**Background**
We make components for garden machines on our own lines and want to sell a complete machine: a battery robotic lawn mower for large private gardens. Owners want a lawn of up to 5000 m² kept short all season without their help. The mower stays inside a boundary wire that is already laid, and returns to a dock that we already make.

**Goals**
- Mow for 4.5 hours per charge, at 18 V and an average of 35 W.
- Cut a swath at least 200 mm wide, at heights from 25 to 50 mm that the owner sets without tools.
- Climb slopes of 40 %, and not run away downhill when stopped or out of charge.
- Slow down ahead of obstacles, and notice a bump from any side.
- Bring the blades to rest within 2 s when the mower is lifted or its stop control is pressed. Restart only after a deliberate act.
- Tell the owner's phone where the mower is.
- Let the owner change the blades with a plain screwdriver, removing nothing else.

**Constraints**
- Volume: 40,000 a year. It is a premium product: reliability and finish come first, but at this volume every piece and minute still counts.
- Size: at most 800 mm long, 620 mm wide and 340 mm high, to pass between beds and under shrubs.
- Mass: at most 16 kg, carried by one person with one hand.
- Environment: outdoors all season in sun, rain and wet grass; IP44.
- Dock: the mower enters nose first. Two sprung contacts supply 28 V. They press inward on the sides of the nose, 188.5 mm above the ground, and need metal faces 96 mm apart over the outside and at least 35 mm long.
- Safety: IEC 60335-2-107 for robotic lawn mowers.

**Design reasoning**

**What the lawn and the hill demand**

1. **Work rate.** I choose a 240 mm cut and 0.64 m/s, which is 50 rpm on 245 mm wheels. That covers 0.24 × 0.64 × 3600 = 550 m² an hour. With pauses for charging, about 17 hours of mowing a day gives over 9,000 m², so 5000 m² leaves room for overlapping tracks.

2. **Energy.** 4.5 h × 35 W = 158 Wh. One 18 V, 5.2 Ah pack holds 94 Wh, so there are two, with 187 Wh. They stand upright between the wheel motors, which keeps their 1.3 kg close to the driven axle.

3. **Climbing.** At the limit of 16 kg, a 40 % slope pulls with 58 N, and rolling in grass adds about 15 N. Over two wheels of 122.5 mm radius that is 4.5 N m each. The bought 42 mm brushless gearmotors give 5 N m rated and 9 N m peak.

**Wheels around a spinning disc**

4. **Two driven rear wheels and two front casters.** Driving all four wheels would add two gearmotors, about 1.7 kg, for torque that isn't needed. A single middle caster must stay clear of the blades, so it would sit some 430 mm ahead of the axle. The tipping line would then pass only about 90 mm beside the blade axis; with two casters 296 mm apart it passes at 180 mm. A swivelling caster stays about 35 mm clear of the blade tips.

5. **Caster forks.** Each is one bent 8 mm stainless rod. An upward load of 100 N on a lever of 47 mm gives 4,700 / 50 = 94 MPa, well below yield. Sideways at the ground, the same load bends the spindle at its cross hole, 123 mm up, with 12,300 / 24 = 510 MPa, beyond yield: it needs a thicker rod and a stop without a hole, then tests with knocks. Two 608 bearings carry the swivel outside the sealed space, and two more carry the wheel.

6. **Wheel drive.** The wheel's middle is 29 mm outside the gearbox face. Half the mower's weight there, 69 N, puts 2 N m on the gearbox's output bearings. An aluminium disc with six dogs drives the PP-GF30 wheel: 9 N m over six dogs at 19.5 mm is 77 N each. With its motors merely shorted, the mower would creep down a steep slope at an estimated 6 cm/s, so each motor has a spring-applied brake on its tail, which holds without power. At 16 kg, a 40 % slope asks 58 × 0.1225 / 2 = 3.6 N m of each wheel; the brake's 0.2 N m becomes 9 N m through the 45:1 gearbox. It is 18 mm long and stays 6 mm clear of the pack.

**A cut that stays level**

7. **Vertical slide.** A hinged arm 150 mm long would tilt the disc by 15° over 40 mm of travel, and a parallel linkage adds pivots that each have play. Instead, a PA6 carriage runs on two anodised aluminium guides, 78 mm apart. A Tr8×1.5 screw lifts it at 2.9 mm/s. Its lead angle of 3.8° is below the friction angle of about 6°, so it holds without a brake. The cut runs from 20 to 60 mm.

8. **Swinging blades.** A rigid bar would hit a stone with the inertia of the whole disc. Three 2.5 g blades on pivots give way. At 2300 rpm each pulls outward with about 15 N.

9. **Skid plate.** An aluminium plate on its own ball bearing stands nearly still under the disc, so stubble doesn't drag on the motor. Three 11.5 mm windows let a screwdriver and the 10 mm screw heads through.

**One shell that feels bumps and lifts**

10. **Floating shell.** Switch strips would need to ring the whole mower, and would still not feel a lift. The shell instead rides on four ball-headed posts and moves 10 mm every way; magnets on the posts move over Hall sensors. The rear springs centre it with an estimated 9 N/mm, so the drive wheels' rated push of 82 N moves it about 9 mm, just inside its travel. Rubber-capped pegs end the travel. The front also rises, by 8 mm at its posts, to signal a lift. Two ultrasonic transducers slow the mower before contact.

11. **Stop and restart.** The large rear part of the console is the stop button. Pressing it opens the 3.3 V loop that enables the motor supply, and releases the hatch over the keypad. A reed switch keeps the loop open until the hatch is shut, and START must be pressed too. A tilt sensor on the main board opens the same loop beyond 30°, which leaves 8° above a 40 % slope. As long as the loop is open, relays short the windings of the wheel and blade motors, and the wheel brakes are shut.

**Keeping water out of a box with a moving motor**

12. **Tub and lid.** All motors, and all boards but the two in the lamps, are sealed between a lower and an upper chassis. A 5 mm foam cord is squeezed to 3.5 mm between them by 14 screws. An EPDM bellows joins the moving motor cup to the tub. Its folds stand 31 mm high at a 40 mm cut and 11 mm at the highest.

13. **Cables.** The shell's six leads leave through three grommets in the front floor and hang in slack loops, so they don't hold the shell back. An in-line plug behind each grommet lets the shell come off with the chassis shut. Clips under the bumper screws hold the lamp and ultrasonic leads away from casters and blades. One ribbon joins lid and tub.

14. **Dock and radio.** Two nickel-plated brass strips on the nose have turned-down edges 96 mm apart. The satellite, cellular and short-range radios share a board under the plastic deck.

**Making 40,000 a year**

- Shell, top cover and both chassis halves: injection-moulded ASA, for sun. Main walls are 3.4 mm, 2.5 mm in the top cover, with draft.
- Bumpers: moulded impact-grade PP, which gives and recovers.
- Loaded small parts: moulded PA6-GF30. Carriage, caster wheels and gears: plain PA6 or acetal.
- Boots, bellows, grommets and caster tyres: pressed EPDM. Treads: TPE moulded onto the wheels.
- Blades, skid plate and contacts: stamped. Disc hub and drive discs: die-cast, with machined bores.
- Guides: sawn extrusion. Caster rods: bent.
- Bought: motors, packs, bearings, lead screw, switches, connectors. Tapping screws come in three diameters.

**Assembly and service**

1. Casters and wheel drives go into the tub.
2. The height unit follows with carriage and blade motor, then the bellows, boards, packs and clamp.
3. The upper chassis is built aside with posts, console and radio, then screwed down on the cord.
4. Disc, blades and skid plate go on from below, then the drive wheels.
5. The finished shell is pressed onto the four balls, the top cover snaps on, and three plugs are joined from below.

For service, the shell pulls off its posts.

**Check against the brief**

- 5000 m²: met on calculated coverage; the pattern on a real lawn is to be tested.
- 4.5 h at 18 V and 35 W: takes 94 % of the packs, 158 Wh for mowing and 18 Wh to keep both brakes released at 2 W each. Their draw is to be tested. Only new packs meet this; after a loss of 6 % they fall short, so cells of higher capacity are needed.
- Swath and height: met, 240 mm and 20 to 60 mm, set from the keypad.
- 40 % slope: torque met; grip on wet grass to be tested.
- No running away: met on calculated torque; without power, the brakes hold 9 N m at each wheel against the 3.6 N m of a 40 % slope. Grip on wet grass is to be tested here too: nose downhill, with free casters carrying part of the weight, the tyres need an estimated friction of 0.8. If they slip, the casters need brakes.
- Slowing and bumps: travel provided every way; sensing to be tested.
- Blades at rest in 2 s: estimated 1.6 s, to be tested. Not met for a lift at the rear, where the carrying bar is: the posts don't feel it, a weak spot and a danger to hands and feet. The tilt sensor trips only at 30°, with the drive wheels some 190 mm up. Before release, the mower needs lift sensing at the rear that feels a pull on the bar as well as on the shell, and opens the stop loop at once. Drive wheels that drop when their load comes off would feel both; their travel, seals and switches have to be worked out, and the model doesn't have them.
- Deliberate restart: met after a press of the stop button, through the hatch switch. After a lift or a tilt it rests on the software, to be tested.
- Position by phone: provided; reception to be tested.
- Boundary wire: sensors provided front and rear; following it and docking are to be tested.
- Blade change: met, through the windows.
- Size: met, about 722 × 560 × 304 mm, plus 10 mm of shell float.
- Mass: met, 14.1 kg. A moulded bar at the rear takes one hand.
- IP44: to be tested.
- Sun: the packs' temperature in the closed tub has to be worked out.
- Dock: sizes met as drawn, 96 mm over contacts 42 mm long. Their flat faces reach only 1.1 mm below and 1.3 mm above the dock's 188.5 mm, so contact with worn tyres and moulding scatter is to be tested; if it fails, the edges must be deeper. They ride on the floating shell; whether the existing dock centres it has to be asked of the buyer.
- Safety standard: to be tested. The nearest skirt edge is about 140 mm from the blade tips with the shell pushed over.
- Cost: not costed.

One more point stays open: the cutting unit can't ride up, so a hump higher than the skid plate loads its single bearing and the guides. Their strength has to be worked out, or the carriage needs upward give.

design.py (build123d, millimetres) builds the pieces and their assembly, and ends with product, the parts list, where each made piece names the folder of its shop programs. Its other words: bodies: what moves as one, the first standing still; joins: how the copies of a body hold; joints: a tree, each at 0 in the pose drawn; stops: copies that meet at the end of a range; loops: pins that close a linkage; couples: gears, screws, belts and cables; followers: pushed along until they touch; rolls: how it runs on the floor; springs: their two ends; cables: drawn only; order: each copy with the way it comes from, and how far; show: about six seconds of the product at work; along: threaded on before the wire is fixed; yearly: how many are made in a year; spec: the ratings, loads, sizes and flows of such a product; drives: what moves each axis; tools: tool points with their payload; unit: two parts of one bought reducer or screw. Part 1 of 4:

FILE: design.py
"""Robotic lawn mower, 5000 m2 class. Origin on the floor under the rear axle, nose toward -y, the mower's left toward +x."""
from functools import cache
from math import acos, atan, atan2, cos, degrees, hypot, pi, radians, sin, sqrt, tan

from build123d import *
from build123d.topology.shape_core import SkipClean


SkipClean.clean = False  # lofted faces stay as they are cut
SIDES = (1, -1)
WALL = 3.4
# Thread-forming screws: (diameter, pilot hole, clearance hole, boss)
BIG, MID, SMALL = (4.2, 3.3, 4.6, 8.6), (3.5, 2.8, 3.9, 7.4), (2.9, 2.3, 3.3, 6.2)
BOARD, CRUSH, LEAD_IN = 1.6, 0.18, 0.5
SCREW_GLAND, FACE_GLAND = (6.5, 0.75), (2.1, 1.15)  # across and deep for an O-ring 4 x 1 round a screw; wide and deep for a cord of 1.5

# ---- Shell. Outlines are (x, y) or (x, y, corner radius), the +x half only; side lines are (y, z, radius)
SKIRT_Z, SKIRT_DRAFT = 47, 1.2
SKIRT_PLAN = [(0, -545), (55, -542), (106, -535), (160, -521), (205, -502), (232, -478), (244, -443), (254, -382), (268, -290), (277, -190), (280, -90), (280, 5), (275, 66), (261, 108), (231, 140), (188, 157), (105, 166), (0, 169)]
CROWN = [(-565, 122), (-520, 155), (-470, 185), (-416, 210), (-350, 234), (-260, 258), (-130, 280), (0, 287), (75, 287), (130, 280), (175, 262), (205, 238)]
CROWN_R = 670
HOOD_Z, HOOD_FOOT_Z, HOOD_EYE_Y = 95, 36, -190
HOOD_PLAN = [(0, -537, 17, 19), (55, -534, 17, 19), (106, -526, 17, 19), (158, -512, 16, 19), (200, -494, 14, 19), (226, -467, 9, 20), (236, -422, 6, 23), (240, -350, 4, 27), (237, -250, 4, 30), (232, -120, 4, 30), (231, -10, 4, 28), (234, 80, 3, 22), (232, 152, 3, 18), (190, 184, 6, 18), (105, 193, 8, 18), (0, 196, 8, 18)]  # (x, y, lean, width of the shoulder)
WING_X, WING_FALL, SHOULDER_R = 262, 0.48, 8
WING_LINE = [(-462, 82, 0), (-296, 97, 45), (-146, 269, 55), (-40, 275, 500), (52, 274, 50), (185, 196, 0)]
RIDGE_X, RIDGE_R, RIDGE_SLOPE = 194, 16, 1.3
CREASE_X = 278
CREASE_LINE = [(-470, 80, 0), (-228, 92, 40), (-104, 223, 60), (190, 228, 0)]
WING_POCKET, WING_POCKET_Z = [(162, -66, 3), (183, -50, 7), (183, -8, 7), (162, 8, 3)], 271
WING_SLOT = [(182, 137, 1.5), (226, 108, 1.5), (229, 112, 1.5), (185, 141, 1.5)]
ARCH = [(-175, 20, 0), (-56, 200, 45), (142, 206, 20), (152, 20, 0)]
ARCH_X = 196
LEDGE_RISE = 0.6
BUMPER_TOP = [(103, 89, 6), (122, 108, 6), (224, 116, 5), (237, 90, 0)]  # (x, z, radius)
BUMPER_END = [(-408, 88), (-372, SKIRT_Z)]
BUMPER_PROUD, FLANK_Y = 1.2, -453  # behind this line the bumper's top edge is level
BUMPER_PANEL, BUMPER_PANEL_DEEP = [(108, 59, 3), (216, 59, 3), (216, 105, 4), (129, 99, 5)], 0.8  # (x, z): the sunk panel in each cheek
FRONT_TABS = [(52, -526, 85.5), (168, -487, 107.5), (230, -428, 84.5)]  # screw seats (x, y, z)
PILOT_TOPS = (108.5, 136, 108, 256, 251, 258)  # how far up each boss is cored
REAR_SEAM_Y, REAR_SEAM_Z, REAR_LOW_Z = 62, 226, 62
REAR_SHIELD, REAR_SHIELD_PROUD = [(0, 220), (62, 220, 8), (128, 116, 10), (190, 114, 3), (192, 40), (0, 40)], 7  # (x, z)
REAR_NOTCH = [(0, 88), (58, 88, 8), (80, 40), (0, 40)]  # the hand reaches the chassis' handle through it
REAR_TAB_X, REAR_TAB_Z, TAB = (104, 165), 222.5, 3
REAR_TABS = [(REAR_TAB_X[k], y, REAR_TAB_Z) for k, y in ((0, 150), (1, 143), (1, 112))]  # the outer tab's two screws take the moment of a low push
REAR_TAB_HALF, TAB_NOSE, GUSSET_OFF, GUSSET_T = 9.5, 7, 7, 1
REAR_GUSSETS = [(0, -1, [(163, 162)]), (0, 1, [(163, 154)]),  # (tab, its side, the edge (y, z) from the tab's nose down into the wall)
                (1, -1, [(139, 183), (151, 115), (167, 98)]), (1, 1, [(128, 183), (148, 115), (165, 98)])]
COVER_WALL, SEAM = 2.5, 0.6
COVER_PLAN = [(0, -418, 0), (61, -418, 10), (103, -535, 0), (250, -505, 0), (252, -312, 30), (157, -205, 45), (152, 60, 100), (120, 126, 35), (0, 132, 0)]
COVER_EDGE = [(-560, 151, 0), (-474, 151, 30), (-415, 174, 120), (-300, 196, 0), (160, 196, 0)]
GATE_NOTCH, GATE_CUTTER = (106, -200), 16  # where the runner is cut off, under the top cover
COVER_CLIPS = [(79, -468), (156, -120), (153, 0), (60, 129)]
OPENING, OPENING_Z, LIP = [(0, -406, 0), (68, -406, 18), (101, -250, 500), (116, -110, 300), (102, 14, 55), (0, 14, 0)], 195, 15
NOSE_Z, NOSE_FOOT_Z = 191, 90
NOSE_TOP = [(0, -516, 0), (32, -516, 7), (41, -432, 4), (0, -432, 0)]
NOSE_FOOT = [(0, -540, 0), (37, -540, 16), (125, -432, 4), (0, -432, 0)]
NOSE_CAP, NOSE_CAP_TOP = [(0, -518), (29, -518, 4), (33, -437, 4), (0, -437)], (197, 203)
NOSE_PLATE = (24, 122)  # its half width and its lowest point
NOSE_GROOVE = (2.4, 0.6)  # wide and deep: the plate's edges run on over the top
CONTACT_Y, CONTACT_LONG, CONTACT_X, CONTACT_T, CONTACT_SCREW_X = -483, 42, (4, 48), 0.8, 18
NOSE_MAGNET_Y, NOSE_MAGNET_DEEP = -455, 24
LAMP_AT, LAMP_TURN = (151, -498, 140), 18
LAMP_POCKET, LAMP_HALF, LAMP_DEEP, LAMP_HIGH = (-53, 67, 24), 48, 21, 8
LAMP_SCREWS, LAMP_WIRE, SONAR_AT = [(-36, 9), (36, 9)], (0, 11), (57, 13)
LAMP_BOARD, LAMP_GASKET, LAMP_SEAT, LAMP_SPIGOT, LAMP_SINK = (88, 12), 2, 1.4, 5.2, 2.4  # the lens stands on its spigots, and squeezes the gasket by 30%

# ---- Console
CONSOLE_CROWN = [(-385, 221), (-350, 232), (-260, 254), (-170, 272), (-90, 284), (-40, 287), (10, 285)]
CONSOLE_R, CONSOLE_WALL = 430, 2.5
CONSOLE_LOW, CONSOLE_HIGH = 195, 295
CONSOLE_FOOT = [(0, -371, 0), (55, -371, 10), (88, -245, 400), (104, -110, 200), (95, 2, 50), (0, 2, 0)]
CONSOLE_HEAD = [(0, -336, 0), (30, -336, 5), (58, -235, 380), (76, -110, 180), (69, -18, 36), (0, -18, 0)]
HATCH_FRONT, HATCH_REAR, HATCH_SEAM = -262, -92, 2.5
HATCH_STEP = (40, 46, 8)  # between these two x the front seam steps back, by so much
HATCH_AXIS, HATCH_ARM_X, HATCH_OPEN = (-273, 242), (21.6, 32), 75
HATCH_LEAF, HATCH_NECK, HATCH_TAIL = 4.4, 7, 15.5  # each arm is two leaves, whose tails end the swing against a block on the deck
HATCH_LUG_X, HATCH_SPRING_X = (32.5, 37), (8.2, 21.2)
HATCH_MAGNET, HATCH_MAGNET_Z, REED_AT, REED, REED_HOLES = (-8, -103), 252, (0, -103, 245), (23, 14, 6), 7  # the shut hatch closes a reed switch under the deck
STOP_AXIS, STOP_LUG_X, STOP_PRESS = (-79, 258), (72, 77), 8
STOP_SWITCH, STOP_SPRINGS = (0, -50), [(36, -38), (-36, -38)]
PANEL_SCREWS = [(0, -340), (46, -298), (-46, -298)]
HINGE_PIN, STOP_HOLE = 3, 12.5
TAIL_SLOTS = [(20, -128), (48, -124)]  # for the tails of screen and keypad
KEYPAD_Y, KEYPAD, DISPLAY_Y, DISPLAY = -176, (116, 128), 28, (72, 52, 5)

# ---- Chassis. The rim runs along the middle of the seal groove, on a plane that falls toward the nose
RIM = [(0, -462), (88, -462, 22), (92, -358, 25), (196, -346, 30), (196, -252, 30), (140, -222, 25), (140, -78, 20), (184, -52, 18), (184, 82, 25), (146, 128, 25), (0, 128)]
RIM_Z, RIM_SLOPE, TUB_TOP = 168, 0.05, 178
RIM_SCREWS = [(52, -462), (108, -356), (196, -299), (140, -205), (140, -98), (184, 62), (82, 128)]
TUB_WALL, TUB_DRAFT, BAY_Z, FLOOR_Z, RAMP_Y = 3.4, 1.5, 50, 100, (-86, -108)
CORD, GROOVE_DEEP, TONGUE = 5, 6, 2.5
LID_HIGH, DECK_Z, DECK_KNEE, DECK_SLOPE = 11, 252, -92, 0.15
HUMP = [(0, -384), (59, -384, 18), (99, -250, 200), (119, -120, 200), (116, 66, 14), (140, 84, 12), (132, 121, 12), (0, 121)]
HUMP_REAR = [(14, DECK_Z, 60), (135, 222, 0)]
POSTS = [(152, -299, 175), (154, 46, 203)]  # pivots of the lift and collision posts
POST_LONG, POST_BALL, POST_SEAT, POST_TAIL, POST_EARS = 38, 10, 8.5, 30, 25
FLOAT, LIFT = 10, 1.3  # the shell's travel each way, and the degrees by which its nose lifts
BUFFERS = [(116, -335, 200), (80, 46, 260)]  # (x, y, underside of the ring): rubber-capped pegs in rings of the shell end its travel every way, before the posts reach theirs
BUFFER_PEG, BUFFER_WALL, BUFFER_HIGH = 18, 2.5, 9.5
GROMMET_D, GROMMET_Z, GROMMET_FLANGE, GROMMET_EARS = 15, -6, 1.6, 16.5
KEEPER_Z, KEEPER_T = GROMMET_Z - 0.8 * GROMMET_FLANGE, 2.5
SEAT_T = 1.5
LIFT_SPRING, COLLISION_SPRING = (16, 1.2), (18, 2.2)  # outside and wire: the front pair yields to 35 N of lift, the rear pair centres the shell with 9 N/mm
CABLE_HOLES, CABLE_HOLE_D, LEAD_APART = [(16, -408), (41, -416), (64, -428)], 16, 2
GROMMET_HIGH, LEAD_PLUG, LEAD_SOCKET = 13, (11, 12), (13, 16)  # across and long: the in-line plugs pass the cable holes
P_CLIP_BORES, P_CLIP_WIDE, P_CLIP_T, P_CLIP_REACH, P_CLIP_HOLE, P_CLIP_TURN = (3.3, 5.3), 10, 1, 10, 4.2, 25  # for one lead and for two
DECK_CLIP_AT = (-70, -167, 222)  # keeps the nose sensor's lead off the carriage
HANDLE_Y, HANDLE_Z, HANDLE_HALF, HANDLE_POCKETS = (150, 166), (58, 80), 46, (-29.4, 0, 29.4)  # the bar by which the mower is carried
LOOM_POSTS = [(102, -270, 140), (102, -150, 144), (-102, -205, 142), (-112, -140, 146), (56, -350, 132)]  # forks that carry the looms
BREATHER_AT, MAIN_SWITCH, SOUNDER = (-20, 136), (-75, 70), (80, 62)

# ---- Drive wheels: sizes along the axle are from the centre line
WHEEL_D, WHEEL_WIDE, WHEEL_IN, LUGS = 245, 32, 216, 30
AXLE_Z = WHEEL_D / 2
TREAD_R = (112, 118)
PAD_X, FLANGE, FLANGE_SCREW, GEARBOX_X, MOTOR_D, MOTOR_END = 192, 66, 26, 203, 42, 62
WHEEL_BRAKE = (36, 18)  # across and long: it sits on the motor's tail, beside the pack
AXLE_D, AXLE_FLAT, AXLE_END, AXLE_THREAD = 12, 5.1, 236, 18
COVER_R, COVER_SCREW_R, DOGS = 102, 31, 6

# ---- Casters
CASTER_AT, CASTER_D, CASTER_WIDE, ROD_D, ROD_BEND = (148, -410), 96, 52, 8, 10
ROD_TOP, ROD_KNEE, ROD_OUT, TRAIL, ROD_END = 153, 104, 39, 26, -21
BOSS_Z = (125, 145)
TRAY = [(91.5, -440, 4), (180, -440, 22), (182, -376, 12), (166, -352.2, 4), (123, -357.1, 4), (121, -382, 8), (93.6, -386, 4)]
TRAY_RIBS = [*[((x, y), (x + 9.5, y)) for x, y in ((83.8, -428), (84.4, -412), (85, -396))], *[((x, y), (x + 1, y - 9.5)) for x, y in ((132, -348.2), (147, -346.5), (159, -345.1))]]
TYRE_SEAT, CASTER_SCREW_R, TYRE_GROOVES, DRAIN_R, DRAIN_D = 38, 27, 18, 20, 6
AXLE_BEARINGS = (-16, 15)  # where the wheel's two 608 bearings begin along its axle

# ---- Cutting unit, drawn at a cutting height of 40
DISC_Y, CUT_Z, CUT_TRAVEL, CUT_D = -235, 40, 20, 240
BLADE, BLADE_HOLE, BLADE_EYE = (35, 18, 0.6), 6.5, 11
BLADE_R = round(sqrt((CUT_D / 2) ** 2 - (BLADE[1] / 2) ** 2) - (BLADE[0] - BLADE_EYE), 1)
DISC_R, DISC_Z, HUB_SCREW_R = 103, 50, 19
SKID_R, SKID_Z, SKID_T, SKID_SCREW_R = 108, 32, 2, 20.5
CUP_Z, CUP_D, BLADE_MOTOR, MOTOR_SCREW_R, CUP_SEAL = (62, 149), 74, (58, 62), 20, 48
WELL_D, WELL_Z = 92, (91, 122)
SKIRT_END, BEAD, BEAD_HIGH = 54.5, 0.8, 1.6  # the cup's wall runs on down; it and the well end in a bead that keeps the bellows on
BEAD_END = DISC_Y + 22  # the well's bead runs two thirds round, as far as the mould's jaws reach between the posts
GUIDE_AT, GUIDE, GUIDE_Z, SLEEVE_Z = (39, -167), (22, 12), (122, 214), (146, 190)
SCREW_Y, LEAD, NUT_Z = -153, 1.5, 163
GEAR_M, GEAR_TEETH, GEAR_TURN, GEAR_Z = 1, (52, 20), 40, 108
LIFT_MOTOR_LONG = 66  # with its encoder
GEAR_SPAN = GEAR_M * sum(GEAR_TEETH) / 2
LIFT_MOTOR_AT = (GEAR_SPAN * cos(radians(GEAR_TURN)), SCREW_Y + GEAR_SPAN * sin(radians(GEAR_TURN)))
TOWER_Z, TOWER_FEET, TOWER_POST = 119.5, [(60, -166), (56, -124), (-44, -124), (-84, -170)], (-10, -131.5)
HEIGHT_SENSOR = (-66, -152, 128)  # the gearmotor's encoder counts the height from the upper stop, and this sensor checks the count at the lowest cut

# ---- Packs and boards. An upright board: (middle of its lower edge, turn, width, height, height and width of its shoulders)
PACK, PACK_AT, CLAMP_POSTS, CLAMP_Z = (38, 110, 92), (19, -15, 68), [(52, 30), (52, -52)], 122
PAD, PAD_CORNER = (70, 90, 3), 5
MAIN, MAIN_FORKS = ((0, 100, 70), 0, 250, 135, 62, 13), (19, 56, 86)
SONAR = ((72, -248, 109), 90, 96, 58, 36, 13)
LOOP = ((-22, -438, 108), 180, 100, 30, 18, 13)
RADIO_AT, RADIO, RADIO_HOLES = (0, 22, 224), (104, 78), (44, 30)
PANEL_BOARD_AT, PANEL_BOARD, PANEL_BOARD_HOLES = (0, -96, 226), (100, 44), (43, 15)
HALL, HALL_HOLES, NOSE_SENSOR = (20, 34), 12, (0, -443, 144.5)


# ---------------------------------------------------------------- shapes used throughout
def join(*shapes):
    add(list(shapes), clean=False)


def cut(*shapes):
    add(list(shapes), mode=Mode.SUBTRACT, clean=False)


def keep(shape):
    add(shape, mode=Mode.INTERSECT, clean=False)


def both(half):
    """A closed outline from its +x half, which starts and ends on the centre line."""
    side = [p for p in half if p[0]]
    return side + [(-p[0], *p[1:]) for p in reversed(side)]


def rect(x0, x1, y0, y1, r=0):
    return [(x0, y0, r), (x1, y0, r), (x1, y1, r), (x0, y1, r)]


def outline(points, inset=0.0, z=0.0):
    """A closed wire through corners (x, y, radius), moved inward by inset."""
    corners = [Vector(p[0], p[1], z) for p in points]
    ways = [(b - a).normalized() for a, b in zip(corners, corners[1:] + corners[:1])]
    hand = 1 if sum(a.cross(b).Z for a, b in zip(corners, corners[1:] + corners[:1])) > 0 else -1
    bends = []
    for k, (corner, point) in enumerate(zip(corners, points)):
        u, v = ways[k - 1], ways[k]
        turn = atan2(u.cross(v).Z, u.dot(v))
        corner += Vector(0, 0, hand).cross(u + v).normalized() * (inset / cos(turn / 2))
        if len(point) > 2 and point[2]:
            r = max(point[2] - inset * (hand if turn > 0 else -hand), 0.3)
            reach = r * tan(abs(turn) / 2)
            bends.append((corner - u * reach, corner + (v - u).normalized() * (r / cos(turn / 2) - r), corner + v * reach))
        else:
            bends.append((corner,))
    edges = []
    for bend, after in zip(bends, bends[1:] + bends[:1]):
        edges += [Edge.make_three_point_arc(*bend)] if len(bend) == 3 else []
        edges += [Edge.make_line(bend[-1], after[0])]
    return Wire(edges)


def lean(height, draft):
    return abs(height) * tan(radians(draft))


def prism(points, z0, z1, inset=0.0, draft=0.0, on=Plane.XY):
    """The outline at z0, raised to z1; it narrows toward z1 by the draft."""
    foot = outline(points, inset, z0)
    if draft:
        solid = Solid.make_loft([foot, outline(points, inset + lean(z1 - z0, draft), z1)], ruled=True)
    else:
        solid = Solid.extrude(Face(foot), (0, 0, z1 - z0))
    return solid if on == Plane.XY else solid.moved(on.location)


def block(x0, x1, y0, y1, z0, z1):
    return Solid.make_box(abs(x1 - x0), abs(y1 - y0), abs(z1 - z0), Plane((min(x0, x1), min(y0, y1), min(z0, z1))))


def peg(x, y, z0, z1, d, draft=0.0, on=Plane.XY):
    """A round boss or core pin, d across at z0; it narrows toward z1 by the draft."""
    base = Plane((x, y, z0), x_dir=(1, 0, 0), z_dir=(0, 0, z1 - z0))
    solid = Solid.make_cone(d / 2, d / 2 - lean(z1 - z0, draft), abs(z1 - z0), base) if draft else Solid.make_cylinder(d / 2, abs(z1 - z0), base)
    return solid if on == Plane.XY else solid.moved(on.location)


def pilot(x, y, z0, z1, screw):
    """The cored hole of a thread-forming screw, from its mouth z0."""
    return peg(x, y, z0, z1, screw[1], 0.55)


def rib(a, b, z0, z1, thick=1.6, draft=0.6):
    """A rib from a to b, thick at its crest z0 and growing toward its root z1."""
    along = Vector(b[0] - a[0], b[1] - a[1], 0)
    return prism(rect(0, along.length, -thick / 2, thick / 2), z0, z1, draft=-draft, on=Plane((a[0], a[1], 0), x_dir=along, z_dir=(0, 0, 1)))


def turned(profile):
    """A solid of revolution about z from corners (r, z, radius)."""
    return Solid.revolve(Face(outline(profile)).moved(Plane.XZ.location), 360, Axis.Z)


def ring(d0, d1, z0, z1):
    return turned(rect(d0 / 2, d1 / 2, z0, z1))


def circle(count, r, start=0.0):
    return [(r * cos(radians(start + k * 360 / count)), r * sin(radians(start + k * 360 / count))) for k in range(count)]


def pairs(points):
    return [(s * p[0], *p[1:]) for p in points for s in (SIDES if p[0] else (1,))]


def other_side(shape):
    return shape.mirror(Plane.YZ)


def twice(*shapes):
    return [*shapes, *map(other_side, shapes)]


def under(line, low, wide=400, inset=0.0):
    """All that lies between a side line and the level low."""
    return prism([*line, (line[-1][0], low), (line[0][0], low)], -wide, wide, inset, on=Plane.YZ)


def on_edge(points, near):
    """The spot of an outline that is nearest to a point, with its x axis pointing out of the outline."""
    wire = outline(points)
    spot = wire.closest_points(Vertex(near[0], near[1], 0))[0]
    way = min(wire.edges(), key=lambda e: e.distance_to(spot)).tangent_at(spot)
    out = Vector(way.Y, -way.X, 0)
    return Plane(spot, x_dir=-out if Face(wire).is_inside(spot + out) else out, z_dir=(0, 0, 1)).location


def dee(d, flat, z0, z1):
    """A shaft or bore with one flat."""
    return peg(0, 0, z0, z1, d).cut(block(flat, d, -d, d, min(z0, z1) - 1, max(z0, z1) + 1)).solid()


def mouth(x, y, z, way, d, size=LEAD_IN, on=Plane.XY):
    """The lead-in of a bore d across, which runs from z in that way."""
    return peg(x, y, z - way * 0.2, z + way * (size + 0.1), d + 2 * size + 0.4, 45, on)


def funnel(z, way, d):
    """A cast lead-in, which stays when the cored hole under it is broached to d."""
    return peg(0, 0, z - way * 0.2, z + way * 1.8, d + 2 * LEAD_IN + 0.4, 45)


def bearing_seat(x, y, face, floor, d):
    """A bore with twelve crush ribs, which take up the scatter of the moulding, and a lead-in over their ends."""
    way = 1 if floor > face else -1
    ribs = [peg(x + a, y + b, face - way, floor, 2) for a, b in circle(12, d / 2 + 1 - CRUSH, 15)]
    return peg(x, y, face - way, floor, d + 0.2).cut(*ribs).fuse(peg(x, y, face - way * 0.2, face + way * 1.4, d + 1.2, 30))


def bead(r, z):
    """Corners (r, z) of a round bead at the lower end of a collar."""
    return [(r + BEAD, z, 0.7), (r + BEAD, z + BEAD_HIGH - 0.4, 0.6), (r - 0.1, z + BEAD_HIGH + 0.4)]


def hexagon(flats):
    return circle(6, flats / sqrt(3))


def moved_in(points, insets, closed):
    """Points of an anticlockwise curve, each moved inward by its inset."""
    curve = Edge.make_spline([Vector(p[0], p[1]) for p in points], periodic=closed, parameters=steps(points, closed))
    ways = [curve.tangent_at(Vector(p[0], p[1])) for p in points]
    return [(p[0] - w.Y * d, p[1] + w.X * d) for p, w, d in zip(points, ways, insets)]


def steps(points, closed):
    run = [0.0]
    for a, b in zip(points, points[1:] + (points[:1] if closed else [])):
        run.append(run[-1] + hypot(b[0] - a[0], b[1] - a[1]))
    return run


def crowned(crown, radius, half_width, inset):
    """All that lies under an arc of that radius drawn along the crown line, less inset."""
    line = Edge.make_spline([Vector(0, y, z) for y, z in crown])
    rows = []
    for k in range(41):
        spot, way = line.position_at(k / 40), line.tangent_at(k / 40)
        spans = [half_width * (j / 4 - 1) for j in range(9)]
        rows.append([spot + Vector(x, 0, -x * x / 2 / radius) - Vector(1, 0, -x / radius).cross(way).normalized() * inset for x in spans])
    return Solid.extrude(Face.make_surface_from_array_of_points(rows, tol=0.02, min_deg=3, max_deg=3), (0, 0, -330))


# ---------------------------------------------------------------- the skin: each body, less an inset
@cache
def skirt(inset):
    plan = [*SKIRT_PLAN[:-1], SKIRT_PLAN[-1], *[(-x, y) for x, y in SKIRT_PLAN[-2:0:-1]]]
    wires = []
    for z in (SKIRT_Z - 20, 330):
        points = moved_in(plan, [inset + (z - SKIRT_Z) * tan(radians(SKIRT_DRAFT))] * len(plan), True)
        wires.append(Wire([Edge.make_spline([Vector(*p, z) for p in points], periodic=True, parameters=steps(plan, True))]))
    return Solid.make_loft(wires, ruled=True)


@cache
def skirt_y(x):
    """Where the front of the skirt lies at x."""
    line = Edge.make_spline([Vector(*p) for p in [(-a, b) for a, b in SKIRT_PLAN[3:0:-1]] + SKIRT_PLAN[:9]])
    return min((line.position_at(k / 600) for k in range(601)), key=lambda p: abs(p.X - x)).Y


@cache
def crown_line():
    line = Edge.make_spline([Vector(0, y, z) for y, z in CROWN])
    return [(p.Y, p.Z, w.Z / w.Y) for p, w in ((line.position_at(k / 400), line.tangent_at(k / 400)) for k in range(401))]


def roof(x, y, inset=0.0):
    """The height of the hood's crown at x, y."""
    near, z, slope = min(crown_line(), key=lambda p: abs(p[0] - y))
    return z + slope * (y - near) - x * x / 2 / CROWN_R - inset * sqrt(1 + slope**2 + (x / CROWN_R) ** 2)


@cache
def hood(inset):
    """Lofted through rings: up the leaning flank, round the shoulder, and over the crown to the console opening."""
    plan = HOOD_PLAN[-1:] + [(-x, *rest) for x, *rest in HOOD_PLAN[-2:0:-1]] + HOOD_PLAN[:-1]
    feet, heads = (moved_in(plan, [inset / cos(radians(a)) + (z - HOOD_Z) * tan(radians(a)) for _, _, a, _ in plan], True) for z in (HOOD_FOOT_Z, HOOD_Z))
    ribs = []
    for foot, head, back in zip(feet, heads, (row[3] - 0.6 * inset for row in plan)):
        foot = corner = Vector(*foot, HOOD_FOOT_Z)
        up = (Vector(*head, HOOD_Z) - foot).normalized()
        for _ in range(12):
            corner += up * (roof(corner.X, corner.Y, inset) - corner.Z)
        eye = Vector(corner.X * 0.15, HOOD_EYE_Y + (corner.Y - HOOD_EYE_Y) * 0.2, corner.Z)
        start, low = corner + (eye - corner).normalized() * back, corner - up * back
        top = [Vector(p.X, p.Y, roof(p.X, p.Y, inset)) for p in (start + (eye - start) * (k / 9) for k in range(9))]
        top.append(Vector(eye.X, eye.Y, roof(0, HOOD_EYE_Y, inset) + 0.17 * (eye.Y - HOOD_EYE_Y) - 1))
        ribs.append([foot, low, low / 4 + corner / 2 + top[0] / 4, *top])
    rings = [Wire([Edge.make_spline(list(points), periodic=True, parameters=steps(plan, True))]) for points in zip(*ribs)]
    bands = [Shell.make_loft(band).face() for band in (rings[:2], rings[1:4], rings[3:])]
    return Solid(Shell([Face(rings[0]), *bands, Face(rings[-1])])).fix()


def along(profile, count):
    """Points at even steps along an open line through corners (y, z, radius)."""
    closed = outline([*profile, (profile[-1][0], -500), (profile[0][0], -500)])
    line = Wire([e for e in closed.edges() if min(v.Y for v in e.vertices()) > -400])
    return sorted((p.X, p.Y) for p in (line.position_at(k / count) for k in range(count + 1)))


@cache
def wing(inset):
    """The left wheel arch: lofted through sections of inner face, top, outer facet and flank."""
    crease = along(CREASE_LINE, 3000)

    def corners(y, z):
        drop = hypot(1, (z - min(crease, key=lambda p: abs(p[0] - y))[1]) / (CREASE_X - WING_X))
        ridge = Vector(RIDGE_X, y, z + WING_FALL * (WING_X - RIDGE_X))
        return [ridge - Vector(40, 0, 40 * RIDGE_SLOPE), ridge, Vector(WING_X, y, z), Vector(CREASE_X + 7, y, z - drop * (CREASE_X + 7 - WING_X))]

    rows, wires = [corners(y, z) for y, z in along(WING_LINE, 36)], []
    for row, before, after in zip(rows, rows[:1] + rows, rows[1:] + rows[-1:]):
        lines = []
        for k in range(3):
            way, run = (row[k + 1] - row[k]).normalized(), after[k] + after[k + 1] - before[k] - before[k + 1]
            down = Vector(way.Z, 0, -way.X)
            lines.append((row[k] + down * inset * hypot(1, run.dot(down) / run.Y), way))
        meet = lambda p, u, q, v: p + u * ((q - p).cross(v).Y / u.cross(v).Y)
        ridge, shoulder = meet(*lines[0], *lines[1]), meet(*lines[1], *lines[2])
        foot, edge = (meet(*line, Vector(x, row[0].Y, 0), Vector(0, 0, 1)) for line, x in ((lines[0], row[0].X + inset), (lines[2], row[3].X - inset)))
        points = [(foot.X, foot.Z), (ridge.X, ridge.Z, RIDGE_R - inset), (shoulder.X, shoulder.Z, SHOULDER_R - inset), (edge.X, edge.Z), (edge.X, 10 + inset), (foot.X, 10 + inset)]
        wires.append(outline(points).moved(Plane.XZ.offset(-row[0].Y - (inset if row is rows[0] else 0)).location))
    return Solid.make_loft(wires)


def bumper_line(drop=0.0, rise=0.0, y0=0.0):
    """The stepped top edge of the front bumper as (x, z, radius); with rise, as it lies in the plane y0."""
    (x0, z0, _), (x1, z1, _), (x2, z2, _) = BUMPER_TOP[:3]
    points = [(x0 / 2, z0, 0)] * bool(rise) + BUMPER_TOP[:2] + [((x1 + x2) / 2, (z1 + z2) / 2, 0)] * bool(rise) + BUMPER_TOP[2:]
    return [(x, z - drop - rise * (skirt_y(x) - y0), r) for x, z, r in points]


@cache
def ledge(inset):
    """The sloping step over the front bumper."""
    y0 = SKIRT_PLAN[0][1] - 4
    top = bumper_line(-2.5, LEDGE_RISE, y0)
    profile = both([*top, (top[-1][0] + 6, -60, 0)])
    face = Face(outline(profile, inset * hypot(1, LEDGE_RISE))).moved(Plane.XZ.offset(-y0).location)
    return Solid.extrude(face, Vector(0, 1, LEDGE_RISE) * (102 - inset))


@cache
def nose(inset):
    return Solid.make_loft([outline(both(NOSE_FOOT), inset, NOSE_FOOT_Z), outline(both(NOSE_TOP), inset, NOSE_Z - inset)], ruled=True)


@cache
def skin(inset):
    with BuildPart() as part:
        join(hood(inset))
        for body in (*twice(wing(inset)), ledge(inset), nose(inset)):
            join(body)
        keep(skirt(inset))
    return part.solid()


@cache
def console(inset):
    with BuildPart() as part:
        join(Solid.make_loft([outline(both(CONSOLE_FOOT), inset * 1.05, CONSOLE_LOW), outline(both(CONSOLE_HEAD), inset * 1.05, CONSOLE_HIGH)], ruled=True))
        keep(crowned(CONSOLE_CROWN, CONSOLE_R, 125, inset))
        fillet([e for e in part.edges() if e.bounding_box().min.Z > CONSOLE_LOW + 10], 4 - inset)
    return part.solid()


# ---------------------------------------------------------------- shell
def cover_zone(inset):
    """Where the top cover lies: inside its plan and over its lower edge."""
    return prism(both(COVER_PLAN), 140, 320, inset).cut(under([(y, z + inset, r) for y, z, r in COVER_EDGE], 100)).solid()


def opening(outset):
    return prism(both(OPENING), OPENING_Z - 15, 320, -outset, draft=-2.5)


def front_zone(outset):
    """Where the front bumper lies."""
    (y0, z0), (y1, z1) = BUMPER_END
    top = bumper_line(-outset)
    across = prism(both([*top[:-1], (top[-1][0] + outset, z0 + outset, 0), (290, z0 + outset, 0), (290, 10, 0)]), 350, 600, on=Plane.XZ)
    return across.cut(prism([(2 * y0 - y1 + outset, 2 * z0 - z1), (2 * y1 - y0 + outset, 2 * z1 - z0), (-300, 0), (-300, 200), (2 * y0 - y1 + outset, 200)], -300, 300, on=Plane.YZ)).solid()


def rear_zone(outset):
    return prism([(REAR_SEAM_Y - 12, 10), (REAR_SEAM_Y, REAR_SEAM_Z), (260, REAR_SEAM_Z), (260, 10)], -330, 330, -outset, on=Plane.YZ)


def arches(outset=0.0):
    return twice(prism(ARCH, ARCH_X, 330, -outset, on=Plane.YZ))


def arch_edges():
    """Blunt the rear bumper where the wheel arches run out of it at a shallow angle."""
    return twice(prism([(203, 20), (215.5, ARCH[2][1] - 14), (240, ARCH[2][1] - 10), (240, 20)], -175, -130, on=Plane.XZ))


def lamp_place(side):
    """A lamp's own x runs toward +x on both sides."""
    return Pos(side * LAMP_AT[0], *LAMP_AT[1:]) * Rot(0, 0, side * LAMP_TURN)


def lamp_pocket(outset):
    x0, x1, deep = LAMP_POCKET
    return prism(rect(x0, x1, -30, deep, 3), -outset, 50, -outset, draft=-2).moved(lamp_place(1))


def cover_clips():
    """Each clip's place on the cover's edge, at the height of its catch."""
    places = [on_edge(both(COVER_PLAN), spot) for spot in pairs(COVER_CLIPS)]
    return [Pos(0, 0, round(roof(p.position.X, p.position.Y)) - 12) * p for p in places]


def balls():
    return [(x, y, z + POST_LONG) for x, y, z in pairs(POSTS)]


def bumper_bosses(outset=0.0):
    return [peg(x, y, z + TAB - outset, z + 75, MID[3] - 0.3 + 2 * outset, -0.55) for x, y, z in pairs(FRONT_TABS + REAR_TABS)]


def tab_screw_y(x):
    """The foremost screw of the rear tab at x."""
    return min(y for at, y, _ in REAR_TABS if at == x)


def wing_slots():
    return twice(prism(WING_SLOT, 228, 300, draft=-1))


def clip_slots():
    return [prism(rect(-3.6, SEAM, -6, 6), -1, 20, draft=-0.6).moved(place) for place in cover_clips()]


COVER_FLOOR = COVER_WALL + 0.3


@cache
def make_shell(trimmed=True):
    floor = COVER_FLOOR
    with BuildPart() as room:
        join(skin(WALL))
        cut(cover_zone(-SEAM - WALL).cut(hood(floor + WALL)))
        cut(*twice(lamp_pocket(WALL)), prism(both(NOSE_CAP), NOSE_Z - WALL - 0.2, 230, -WALL - 0.4, draft=-2))
        cut(*twice(prism(WING_POCKET, WING_POCKET_Z - WALL, 320, -WALL, draft=-3)))
        # sockets for the post grommets
        for x, y, z in balls():
            cut(peg(x, y, z + GROMMET_Z, z + 60, GROMMET_D + 5, -0.7).cut(peg(x, y, z + GROMMET_Z - 1, z + 61, GROMMET_D + 0.2, 0.7)))
            cut(*[peg(x, y + s * GROMMET_EARS, z + KEEPER_Z, z + 60, SMALL[3] - 0.4, -0.55) for s in SIDES])
        bore = BUFFER_PEG + 2 * (BUFFER_WALL + FLOAT)
        for x, y, low in BUFFERS:
            cut(*twice(peg(x, y, low, low + 40, bore + 5, -0.6).cut(peg(x, y, low, low + 41, bore + 0.04, 0.6))))
        cut(*bumper_bosses())
        # ribs tie the rear bosses to the wall
        cut(*twice(*[rib((x, tab_screw_y(x)), (x, SKIRT_PLAN[-1][1]), REAR_SEAM_Z + 1, REAR_SEAM_Z + 60) for x in REAR_TAB_X]))
        cut(*[peg(x, y, -10, -1, SMALL[3], -1).moved(lamp_place(s)) for x, y in LAMP_SCREWS for s in SIDES])
        cut(*[prism(rect(0.2, 3.4, -7, 7), 0, 14, draft=-1).moved(place) for place in cover_clips()])
    with BuildPart() as part:
        join(skin(0))
        cut(cover_zone(-SEAM).cut(hood(floor)))
        cut(*twice(lamp_pocket(0)), *twice(prism(WING_POCKET, WING_POCKET_Z, 320, draft=-3)))
        cut(prism(both(NOSE_CAP), NOSE_Z - 0.2, 230, -0.4, draft=-2), *[block(s * 20, s * 60, CONTACT_Y - CONTACT_LONG / 2 - 1, CONTACT_Y + CONTACT_LONG / 2 + 1, NOSE_Z - 0.2, 200) for s in SIDES])
        cut(room.part)
        cut(block(-300, 300, -600, 300, 0, SKIRT_Z))
        flanks = prism([(FLANK_Y + 1, BUMPER_END[0][1] + 0.3), (-300, BUMPER_END[0][1] + 0.3), (-300, 130), (FLANK_Y, 130)], -300, 300, on=Plane.YZ)
        for notch in (front_zone(0.3).cut(*bumper_bosses(0.5), flanks), rear_zone(0.3).cut(*bumper_bosses(0.5)), *arches(), opening(COVER_WALL + 1)):
            cut(notch)
        cut(*wing_slots())
        cut(*clip_slots())
        cut(*[pilot(s * x, y, z + TAB, top, MID) for (x, y, z), top in zip(FRONT_TABS + REAR_TABS, PILOT_TOPS) for s in SIDES])
        cut(*[pilot(x, y + s * GROMMET_EARS, z + KEEPER_Z, z + KEEPER_Z + 16, SMALL) for x, y, z in balls() for s in SIDES])
        lamp_holes = [*[pilot(x, y, 0, -11, SMALL) for x, y in LAMP_SCREWS], peg(*LAMP_WIRE, 1, -4, 7.2, 1), peg(*SONAR_AT, 1, -4, 6.1, 0.6)]
        cut(*twice(*[hole.moved(lamp_place(1)) for hole in lamp_holes]))
        cut(*twice(peg(CONTACT_SCREW_X, CONTACT_Y, NOSE_Z - 5, NOSE_Z + 1, MID[3] + 0.6), block(CONTACT_X[0] - 0.8, CONTACT_X[0] + 4, CONTACT_Y - 4, CONTACT_Y + 4, NOSE_Z - 5, NOSE_Z + 1)))
        if trimmed:
            cut(*twice(peg(*GATE_NOTCH, 240, 280, GATE_CUTTER)))
    return part.part


@cache
def make_top_cover():
    with BuildPart() as room:
        join(hood(COVER_WALL))
        cut(opening(COVER_WALL).cut(crowned(CROWN, CROWN_R, 200, LIP)))
        cut(*[prism(rect(-1.9, -0.15, -5, 5), -4, 20, draft=-0.5).moved(place) for place in cover_clips()])
    with BuildPart() as part:
        join(hood(0))
        keep(cover_zone(0))
        cut(room.part)
        cut(opening(0))
        barb = prism([(-1, -0.1), (SEAM + 0.6, -0.1), (SEAM + 0.6, -0.7), (-0.4, -3.6), (-1, -3.6)], -4.5, 4.5, on=Plane.XZ)
        join(*[barb.moved(place) for place in cover_clips()])
    return part.part


def tabs(seats, high=TAB, outset=0.0):
    """Level screw tabs that reach from the seats out through a bumper's wall."""
    plan = [*SKIRT_PLAN, *[(-x, y) for x, y in SKIRT_PLAN[-2:0:-1]]]
    for x, y, z in pairs(seats):
        out = on_edge(plan, (x, y)).position - Vector(x, y, 0)
        yield prism([(-7, -6, 5), (40, -15), (40, 15), (-7, 6, 5)], 0, high, -outset, 1, Plane((x, y, z), x_dir=out, z_dir=(0, 0, 1)))


def rear_tabs(high=TAB, outset=0.0):
    return twice(*[prism(rect(x - REAR_TAB_HALF, x + REAR_TAB_HALF, tab_screw_y(x) - TAB_NOSE, 190, 3), REAR_TAB_Z, REAR_TAB_Z + high, -outset, 1) for x in REAR_TAB_X])


def rear_gussets():
    """One along each side of each rear tab."""
    top, back = REAR_TAB_Z + 1, SKIRT_PLAN[-1][1]
    for k, side, edge in REAR_GUSSETS:
        x, y, low = REAR_TAB_X[k] + side * GUSSET_OFF, tab_screw_y(REAR_TAB_X[k]) - TAB_NOSE + 3, edge[-1][1]
        profile = prism([(y - 0.2, top), (y, top - 4), *edge, (back, low), (back, top)], x - 5, x + 5, on=Plane.YZ)
        yield from twice(rib((x, y - 1), (x, back + 1), low - 1, top + 1, GUSSET_T, 0.55).intersect(profile).solid())


def bumper_panel(outset=0.0):
    return prism(BUMPER_PANEL, 470, 620, -outset, -1, on=Plane.XZ)


@cache
def make_front_bumper():
    with BuildPart() as part:
        join(skirt(-BUMPER_PROUD))
        keep(front_zone(0))
        cut(skirt(WALL - BUMPER_PROUD), block(-300, 300, -600, 0, 0, SKIRT_Z))
        cut(*twice(bumper_panel().cut(skirt(BUMPER_PANEL_DEEP - BUMPER_PROUD))))
        join(*[tab.intersect(skirt(0.3)).solid() for tab in tabs(FRONT_TABS)])
        cut(*[peg(x, y, z - 1, z + 4, MID[2]) for x, y, z in pairs(FRONT_TABS)])
    return part.part


@cache
def make_rear_bumper():
    def body(inset):
        shield = prism(both(REAR_SHIELD), -220, -110, inset, on=Plane.XZ).intersect(skirt(inset - REAR_SHIELD_PROUD)).solid()
        return skirt(inset - 0.5).fuse(shield)

    with BuildPart() as part:
        join(body(0))
        keep(rear_zone(0))
        cut(body(WALL).cut(*rear_gussets()))
        cut(block(-300, 300, 0, 300, 0, REAR_LOW_Z))
        cut(*arches(), *arch_edges(), prism(both(REAR_NOTCH), -220, -110, on=Plane.XZ))
        join(*[tab.intersect(skirt(1)).solid() for tab in rear_tabs()])
        cut(*[peg(x, y, z - 2, z + 4, MID[2]) for x, y, z in pairs(REAR_TABS)])
    return part.part


NOSE_SEAT = NOSE_Z - 0.2
HOLDER_Z = NOSE_SEAT - WALL


def face_y(z):
    """Where the front of the nose lies at z."""
    foot_y, top_y = NOSE_FOOT[0][1], NOSE_TOP[0][1]
    return foot_y + (top_y - foot_y) * (z - NOSE_FOOT_Z) / (NOSE_Z - NOSE_FOOT_Z)


@cache
def make_nose_piece():
    (_, y0), (_, y1) = NOSE_CAP[0], NOSE_CAP[-1]
    low, foot = NOSE_PLATE
    top = lambda inset: under([(y0 - 9, NOSE_CAP_TOP[0] - 0.7 - inset), (y1 + 9, NOSE_CAP_TOP[1] + 0.7 - inset)], 150)
    with BuildPart() as part:
        join(prism(both(NOSE_CAP), NOSE_SEAT, 210, draft=3))
        keep(top(0))
        fillet([e for e in part.edges() if e.bounding_box().min.Z > NOSE_Z + 2], 2.5)
        room = prism(both(NOSE_CAP), NOSE_SEAT, 210, 2.4, draft=3).intersect(top(2.2)).solid()
        cut(block(-60, 60, CONTACT_Y - CONTACT_LONG / 2 - 0.3, CONTACT_Y + CONTACT_LONG / 2 + 0.3, 180, NOSE_SEAT + CONTACT_T))
        plate = prism([(face_y(foot - 2) - 0.15, foot - 2), (face_y(NOSE_Z + 3) - 0.15, NOSE_Z + 3), (face_y(NOSE_Z + 2) - 2.3, NOSE_Z + 2), (face_y(foot - 2) - 2.3, foot - 2)], -40, 40, on=Plane.YZ)
        join(plate.intersect(prism([(-low, foot, 6), (low, foot, 6), (low + 0.8, NOSE_Z + 9), (-low - 0.8, NOSE_Z + 9)], 480, 560, on=Plane.XZ)).solid())
        cut(room)
        cut(*twice(prism(rect(low, low + NOSE_GROOVE[0], y0 - 5, y1 + 5), NOSE_Z + 2, 210, draft=-1).cut(top(NOSE_GROOVE[1]))))
        with Locations(*pairs([(CONTACT_SCREW_X, CONTACT_Y)])):
            join(peg(0, 0, HOLDER_Z - 2, NOSE_Z + 7.4, MID[3] - 0.4, -0.7))
            cut(pilot(0, 0, HOLDER_Z - 2, NOSE_Z + 6, MID))
    return part.part


CONTACT_BEND, CONTACT_LIP, CONTACT_TAB = 1, 4.2, (6.3, 18)
SPADE_HOLE, SPADE_HOLE_AT, SPADE_CORNER = 1.65, 4, 1


@cache
def make_charging_plate():
    """A strip with its outer edge turned down, and a spade terminal 6.3 x 0.8 (DIN 46244) with its detent hole at its inner edge."""
    (x0, x1), t, r = CONTACT_X, CONTACT_T, CONTACT_BEND
    with BuildPart() as part:
        with BuildSketch(Plane.XZ) as section:
            add(Face(outline([(x0, t - CONTACT_TAB[1]), (x0, t, r + t), (x1, t, r + t), (x1, t - CONTACT_LIP), (x1 - t, t - CONTACT_LIP), (x1 - t, 0, r), (x0 + t, 0, r), (x0 + t, t - CONTACT_TAB[1])])))
        extrude(section.sketch, CONTACT_LONG / 2, both=True)
        cut(*[block(0, x0 + r + t + 2, s * CONTACT_TAB[0] / 2, s * 40, -30, 5) for s in SIDES])
        tip, half = t - CONTACT_TAB[1], CONTACT_TAB[0] / 2
        cut(peg(0, tip + SPADE_HOLE_AT, 0, 9, SPADE_HOLE, on=Plane.YZ), *[prism([(s * (half - SPADE_CORNER - 1), tip - 1), (s * (half + 1), tip - 1), (s * (half + 1), tip + SPADE_CORNER + 1)], 0, 9, on=Plane.YZ) for s in SIDES])
        with Locations((CONTACT_SCREW_X, 0, t)):
            Hole((MID[3] + 0.6) / 2)
    return part.part


@cache
def make_contact_holder():
    """z = 0 under the nose's roof; its boss holds the magnet close over the sensor in the chassis."""
    magnet = NOSE_MAGNET_Y - CONTACT_Y
    plan = both([(0, -10), (26, -10, 7), (26, 10, 7), (9, magnet + 9, 7), (0, magnet + 9)])
    with BuildPart() as part:
        join(prism(plan, -2.2, -4.7, draft=1), prism(plan, -2.2, 0, draft=1).cut(prism(plan, -2.2, 1, 2, draft=-1)))
        join(peg(0, magnet, -4, -NOSE_MAGNET_DEEP - 1.8, 13, 1))
        cut(peg(0, magnet, 0, -NOSE_MAGNET_DEEP, 8.6, 0.55), block(-8.5, 8.5, -4.5, 4.5, -9, 1))
        with Locations(*pairs([(CONTACT_SCREW_X, 0)])):
            cut(peg(0, 0, -9, 1, MID[2]))
    return part.part.clean()


LAMP_PLAN = both([(0, -1.5), (LAMP_HALF / 2, -1.5, 150), (LAMP_HALF, 0.5, 2), (LAMP_HALF, LAMP_DEEP, 2), (0, LAMP_DEEP)])
LAMP_GASKET_HOLES = [*[(*p, LAMP_SPIGOT - 0.6) for p in LAMP_SCREWS], (*LAMP_WIRE, 2.3)]


@cache
def make_lamp_lens():
    """z = 0 on the squeezed gasket."""
    with BuildPart() as part:
        join(prism(LAMP_PLAN, 0, LAMP_HIGH, draft=2))
        fillet(part.edges().group_by(Axis.Z)[-1], 1.2)
        cut(prism(LAMP_PLAN, 0, LAMP_HIGH - 2, 2, draft=2))
        with Locations(*LAMP_SCREWS):
            join(peg(0, 0, BOARD, LAMP_HIGH - 1, 8.2, -1), peg(0, 0, BOARD + 0.1, -LAMP_SEAT, LAMP_SPIGOT, 0.6))
            cut(peg(0, 0, -LAMP_SEAT, LAMP_HIGH, SMALL[2] + 0.1, 0.6), peg(0, 0, LAMP_HIGH - LAMP_SINK, LAMP_HIGH + 1, 5.9, -2))
    return part.part


@cache
def make_lamp_gasket():
    with BuildPart() as part:
        with BuildSketch() as blank:
            add(Face(outline(LAMP_PLAN)))
            for x, y, d in LAMP_GASKET_HOLES:
                with Locations((x, y)):
                    Circle(d / 2, mode=Mode.SUBTRACT)
        extrude(blank.sketch, LAMP_GASKET, dir=(0, 0, 1))
    return part.part


@cache
def make_post_grommet():
    """A snap socket for the 10 mm ball of a DIN 71803 stud, about the ball's centre."""
    with BuildPart() as part:
        r, z = GROMMET_D / 2, GROMMET_Z
        join(turned([(6.6, z - GROMMET_FLANGE), (r + 3.5, z - GROMMET_FLANGE, 0.5), (r + 3.5, z), (r + 0.25, z), (r + 0.05, r, 6.5), (0, r), (0, -3), (4, -3), (5.4, -4.2)]))
        Sphere(POST_BALL / 2 + 0.05, mode=Mode.SUBTRACT)
    return part.part


@cache
def make_grommet_keeper():
    """z = 0 on the shell's bosses; it squeezes the grommet's flange."""
    ear = GROMMET_EARS + 4.5
    with BuildPart() as part:
        join(prism([(4, -ear, 4), (15, 0, 13), (4, ear, 4), (-4, ear, 4), (-15, 0, 13), (-4, -ear, 4)], 0, -KEEPER_T, draft=2))
        cut(peg(0, 0, 0, -KEEPER_T, 17.4, -20))
        with Locations((0, GROMMET_EARS), (0, -GROMMET_EARS)):
            Hole(SMALL[2] / 2)
    return part.part


# ---------------------------------------------------------------- chassis
RIM_PLANE = Plane((0, 0, RIM_Z), x_dir=(1, 0, 0), z_dir=(0, -RIM_SLOPE, 1))
LUG_OUT = 10.5


def rim_z(y):
    return RIM_Z + RIM_SLOPE * y


def deck_z(y):
    return DECK_Z - DECK_SLOPE * max(DECK_KNEE - y, 0)


@cache
def rim_screws():
    spots = [(on_edge(both(RIM), p) * Pos(LUG_OUT, 0, 0)) for p in pairs(RIM_SCREWS)]
    return [Pos(0, 0, round(rim_z(p.position.Y), 1)) * p for p in spots]


def over_rim(lift=0.0):
    return prism(rect(-300, 300, -600, 300), lift, lift + 200, on=RIM_PLANE)


def band(outer, inner, z0, z1, draft):
    """A ring that follows the rim between two insets, and thins from z0 toward z1."""
    past = 0.5 if z1 > z0 else -0.5
    return prism(both(RIM), z0, z1, outer, draft, RIM_PLANE).cut(prism(both(RIM), z0 - past, z1 + past, inner, -draft, RIM_PLANE)).solid()


def tub(inset):
    underside = [(-500, FLOOR_Z, 0), (RAMP_Y[1], FLOOR_Z, 8 + inset), (RAMP_Y[0], BAY_Z, 10 - inset), (160, BAY_Z, 0), (160, 260, 0), (-500, 260, 0)]
    underside = [(y, z, r and r + inset * (1 if z == BAY_Z else -1)) for y, z, r in underside]
    return prism(both(RIM), TUB_TOP + inset, BAY_Z - 5, 2.6 + inset, TUB_DRAFT).intersect(prism(underside, -250, 250, inset, on=Plane.YZ)).solid()


def floor_z(y):
    return FLOOR_Z if y < RAMP_Y[1] else BAY_Z


def board_place(board):
    """An upright board's own x runs along it, y up, and z out of its parts side."""
    return Pos(board[0]) * Rot(0, 0, board[1]) * Rot(90, 0, 0) * Pos(0, 0, -BOARD / 2)


def clip_places(board):
    """On each shoulder of an upright board, with y toward the post behind it."""
    at, turn, wide, _, shoulder, step = board
    return [Pos(at) * Rot(0, 0, turn) * Pos(s * (wide - step) / 2, 0, shoulder) for s in SIDES]


CLIP_POST, CLIP_STEP, TALL_POST = 8.5, 1.1, 24  # taller posts are cored from below


def tub_posts():
    """Every screw post on the tub's floor: (x, y, top, screw)."""
    clips = [(p * Pos(0, CLIP_POST, 0)).position for b in (MAIN, SONAR, LOOP) for p in clip_places(b)]
    return [*[(p.X, p.Y, p.Z, MID) for p in clips], *[(x, y, TOWER_Z, BIG) for x, y in TOWER_FEET], *[(x, y, CLAMP_Z, BIG) for x, y in pairs(CLAMP_POSTS)]]


def axle(side):
    """The frame of a drive wheel: z runs outward along the axle from the centre line, x upward."""
    return Plane((0, 0, AXLE_Z), x_dir=(0, 0, 1), z_dir=(side, 0, 0)).location


FLANGE_HOLES = [(a * FLANGE_SCREW, b * FLANGE_SCREW) for a in SIDES for b in SIDES]
SPIGOT_D, PAD_FOOT = 48, 178.4


def motor_opening():
    return peg(0, 0, PAD_X + 1, PAD_X - 19, SPIGOT_D + 0.7, 0.6).moved(axle(1))


BREATHER = Plane((BREATHER_AT[0], RIM[-1][1] + 3, BREATHER_AT[1]), x_dir=(1, 0, 0), z_dir=(0, 1, 0))

def breather_opening():
    return peg(0, 0, 1, -13, 17, 1, BREATHER)


HANDLE_CHEEK = [(RIM[-1][1] + 4.6, rim_z(RIM[-1][1]) - GROOVE_DEEP), (HANDLE_Y[0], HANDLE_Z[1])]  # its upper edge (y, z)


@cache
def handle():
    """A round-bottomed bar between two cheeks, which run up the rear wall to the rim."""
    (y0, y1), (z0, z1), half = HANDLE_Y, HANDLE_Z, HANDLE_HALF
    wall = RIM[-1][1] - 9
    bar = lambda inset: prism([(y0, z1 + inset + 0.01 * bool(inset)), (y0 + 0.4, z0, 7), (y1 - 0.4, z0, 7), (y1, z1 + inset + 0.01 * bool(inset))], -half - 2, half + 2, inset, on=Plane.YZ)
    side = prism([(wall, z0 - 1), (y1 + 0.2, z0 - 1, 8), (y1 + 0.6, z1), *HANDLE_CHEEK[::-1], (wall, HANDLE_CHEEK[0][1])], -99, 99, on=Plane.YZ)
    with BuildPart() as part:
        join(bar(0))
        cut(*[bar(3).intersect(prism(rect(x - 13.4, x + 13.4, y0, y1), z1 + 1, z0, draft=1)).solid() for x in HANDLE_POCKETS])
        join(*twice(rib((half + 1.4, wall), (half + 1.4, y1 + 2), z0 - 2, RIM_Z + 2, 2.6, 0.55).intersect(side).solid()))
        cut(*[peg(x, (y0 + y1) / 2, z0 + 5, z0 - 1, 4, 1) for x in HANDLE_POCKETS])  # drains
    return part.part


@cache
def make_lower_chassis():
    with BuildPart() as room:
        join(tub(TUB_WALL))
        cut(peg(0, DISC_Y, WELL_Z[1], FLOOR_Z, WELL_D + 4.6, -1))
        for x, y, top, screw in tub_posts():
            cut(peg(x, y, top, floor_z(y), screw[3] + (top - floor_z(y) > TALL_POST) * 1.6, -1))
        for at, turn, wide, *_ in (MAIN, SONAR, LOOP):
            comb = rib((0, -5), (0, 5), at[2] + 4, floor_z(at[1]), 2).cut(block(-3, 3, -0.95, 0.95, at[2], at[2] + 9))
            cut(*[comb.moved(Pos(at[0], at[1]) * Rot(0, 0, turn) * Pos(s * (wide / 2 - 18), 0, 0)) for s in SIDES])
        cut(*[rib((x - 8, y), (x + 8, y), z + 4, FLOOR_Z, 2.4).fuse(*[rib((x + s * 6.4, y - 4), (x + s * 6.4, y + 4), z + 3.5, FLOOR_Z, 1.6) for s in SIDES]).cut(prism([(x - 4.6, z - 5, 3), (x + 4.6, z - 5, 3), (x + 4.8, z + 5), (x - 4.8, z + 5)], -y - 6, -y + 6, on=Plane.XZ)) for x, y, z in LOOM_POSTS])
        # cradle of the packs, and floor ribs
        x, y, z = PACK_AT
        reach = x + PACK[0] / 2 + 0.4
        cradle = [rib((-reach - 10, b), (reach + 10, b), z + 14, BAY_Z, 1.8).cut(prism([(-reach, z), (reach, z), (reach + 0.5, z + 20), (-reach - 0.5, z + 20)], -b - 3, -b + 3, on=Plane.XZ)) for b in (y, *[b for _, b in CLAMP_POSTS])]
        cut(*cradle, *[rib((a, y + s * (PACK[1] / 2 + 0.8)), (a, y + s * (PACK[1] / 2 + 9)), z + 18, BAY_Z, 1.8) for a in (x, -x) for s in SIDES])
        cut(*twice(rib((WELL_D / 2 + 1, DISC_Y), (60, DISC_Y), 116, FLOOR_Z), rib((33, DISC_Y - 33.5), (60, -312), 114, FLOOR_Z), rib((60, -312), (116, -312), 113, FLOOR_Z), rib((116, -250), (116, -349), 117, FLOOR_Z), rib((70, -119), (137, -119), 114, FLOOR_Z)))
        cut(*twice(*[rib((96, b), (181, b), 66, BAY_Z, 1.8) for b in (-34, 34)]))
    with BuildPart() as tray:
        x, y = CASTER_AT
        join(prism(TRAY, rim_z(y) + 5, BOSS_Z[0] + 1, -0.2, 2))
        join(*[rib(a, b, BOSS_Z[0] + 2, rim_z(a[1]) - 7, 2) for a, b in TRAY_RIBS])
    with BuildPart() as boss:
        join(peg(x, y, BOSS_Z[1] - 0.2, BOSS_Z[0], 27, -1), *[rib((x + u, y + v), (x + 2.1 * u, y + 2.1 * v), BOSS_Z[1] - 4, BOSS_Z[0] + 2, 1.8) for u, v in circle(6, 12.6, 30)])
    caster_bore = bearing_seat(x, y, BOSS_Z[0], BOSS_Z[0] + 7, 22), bearing_seat(x, y, BOSS_Z[1] - 0.2, BOSS_Z[1] - 7, 22), peg(x, y, BOSS_Z[0], BOSS_Z[1], 19, -1)
    collar = turned([(0, WELL_Z[0]), *bead(WELL_D / 2 + 2.4, WELL_Z[0]), (WELL_D / 2 + 2.45, FLOOR_Z + 1), (0, FLOOR_Z + 1)]).moved(Pos(0, DISC_Y))
    collar = collar.cut(block(-60, 60, BEAD_END, DISC_Y + 60, WELL_Z[0] - 1, FLOOR_Z + 2)).fuse(peg(0, DISC_Y, WELL_Z[0], FLOOR_Z + 1, WELL_D + 4.7, -0.6))
    with BuildPart() as pad:
        join(peg(0, 0, PAD_X, PAD_FOOT, SPIGOT_D + 11, -1))
        cut(ring(SPIGOT_D - 2, SPIGOT_D + 6.4, PAD_X - 2, PAD_X + 1))
        with Locations(*FLANGE_HOLES):
            join(peg(0, 0, PAD_X, PAD_FOOT, BIG[3], -1))
        join(*[rib((a * 0.78, b * 0.78), (a * 0.9, b * 0.9), PAD_X - 1, PAD_FOOT, 2.4) for a, b in FLANGE_HOLES])
    with BuildPart() as part:
        join(tub(0))
        join(Solid.make_loft([outline(both(RIM), inset, z) for inset, z in ((-5.3, 1), (-4.65, -GROOVE_DEEP - 2.4), (4.4, -GROOVE_DEEP - 3))], ruled=True).moved(RIM_PLANE.location))
        join(handle())
        join(*twice(tray.part, pad.part.moved(axle(1))), collar, peg(0, 0, 0, -8, 22, -1, BREATHER))
        join(*[prism([(-LUG_OUT + 3, -7), (4.4, -4.3, 4), (4.4, 4.3, 4), (-LUG_OUT + 3, 7)], 2, -4, draft=1).fuse(peg(0, 0, -3, -15, BIG[3] - 0.6, 1)).moved(p) for p in rim_screws()])
        cut(room.part, *twice(prism(TRAY, rim_z(y) + 6, BOSS_Z[0] + 4, 2.6, 2)))
        join(*twice(boss.part))
        cut(*twice(*caster_bore, *[peg(x + u, y + v, BOSS_Z[0], BOSS_Z[0] + 5, DRAIN_D) for u, v in circle(6, DRAIN_R)]))
        cut(over_rim())
        cut(band(-2.9, 2.9, 0.5, -GROOVE_DEEP, 4))
        cut(*[pilot(0, 0, 1, -16, BIG).moved(p) for p in rim_screws()])
        cut(turned([(0, WELL_Z[0] - 1), (WELL_D / 2, WELL_Z[0] - 1), (WELL_D / 2 - 0.25, FLOOR_Z + 1), (WELL_D / 2 + 0.1, WELL_Z[1] + 1), (0, WELL_Z[1] + 1)]).moved(Pos(0, DISC_Y)))
        for x, y, top, screw in tub_posts():
            if top - floor_z(y) > TALL_POST:
                cut(pilot(x, y, top, top - 16, screw), peg(x, y, top - 18, floor_z(y) - 1, screw[3] - 3, -1))
            else:
                cut(pilot(x, y, top, floor_z(y) + TUB_WALL - 0.5, screw))
        cut(*twice(motor_opening(), *[pilot(a, b, PAD_X, PAD_X - 12.5, BIG).moved(axle(1)) for a, b in FLANGE_HOLES]), breather_opening())
        cut(*[peg(x, y, FLOOR_Z - 1, FLOOR_Z + 4, CABLE_HOLE_D) for x, y in CABLE_HOLES])
        seat = prism(rect(-9.6, 9.6, -6.45, 6.45), BAY_Z - 1, BAY_Z + 4), prism(rect(-13, 13, -10, 10, 2), BAY_Z + 2, BAY_Z + 4, draft=-10)  # the switch's catches take a panel of 2
        cut(*[hole.moved(Pos(MAIN_SWITCH)) for hole in seat], peg(*SOUNDER, BAY_Z - 1, BAY_Z + 4, 6))
    return part.part
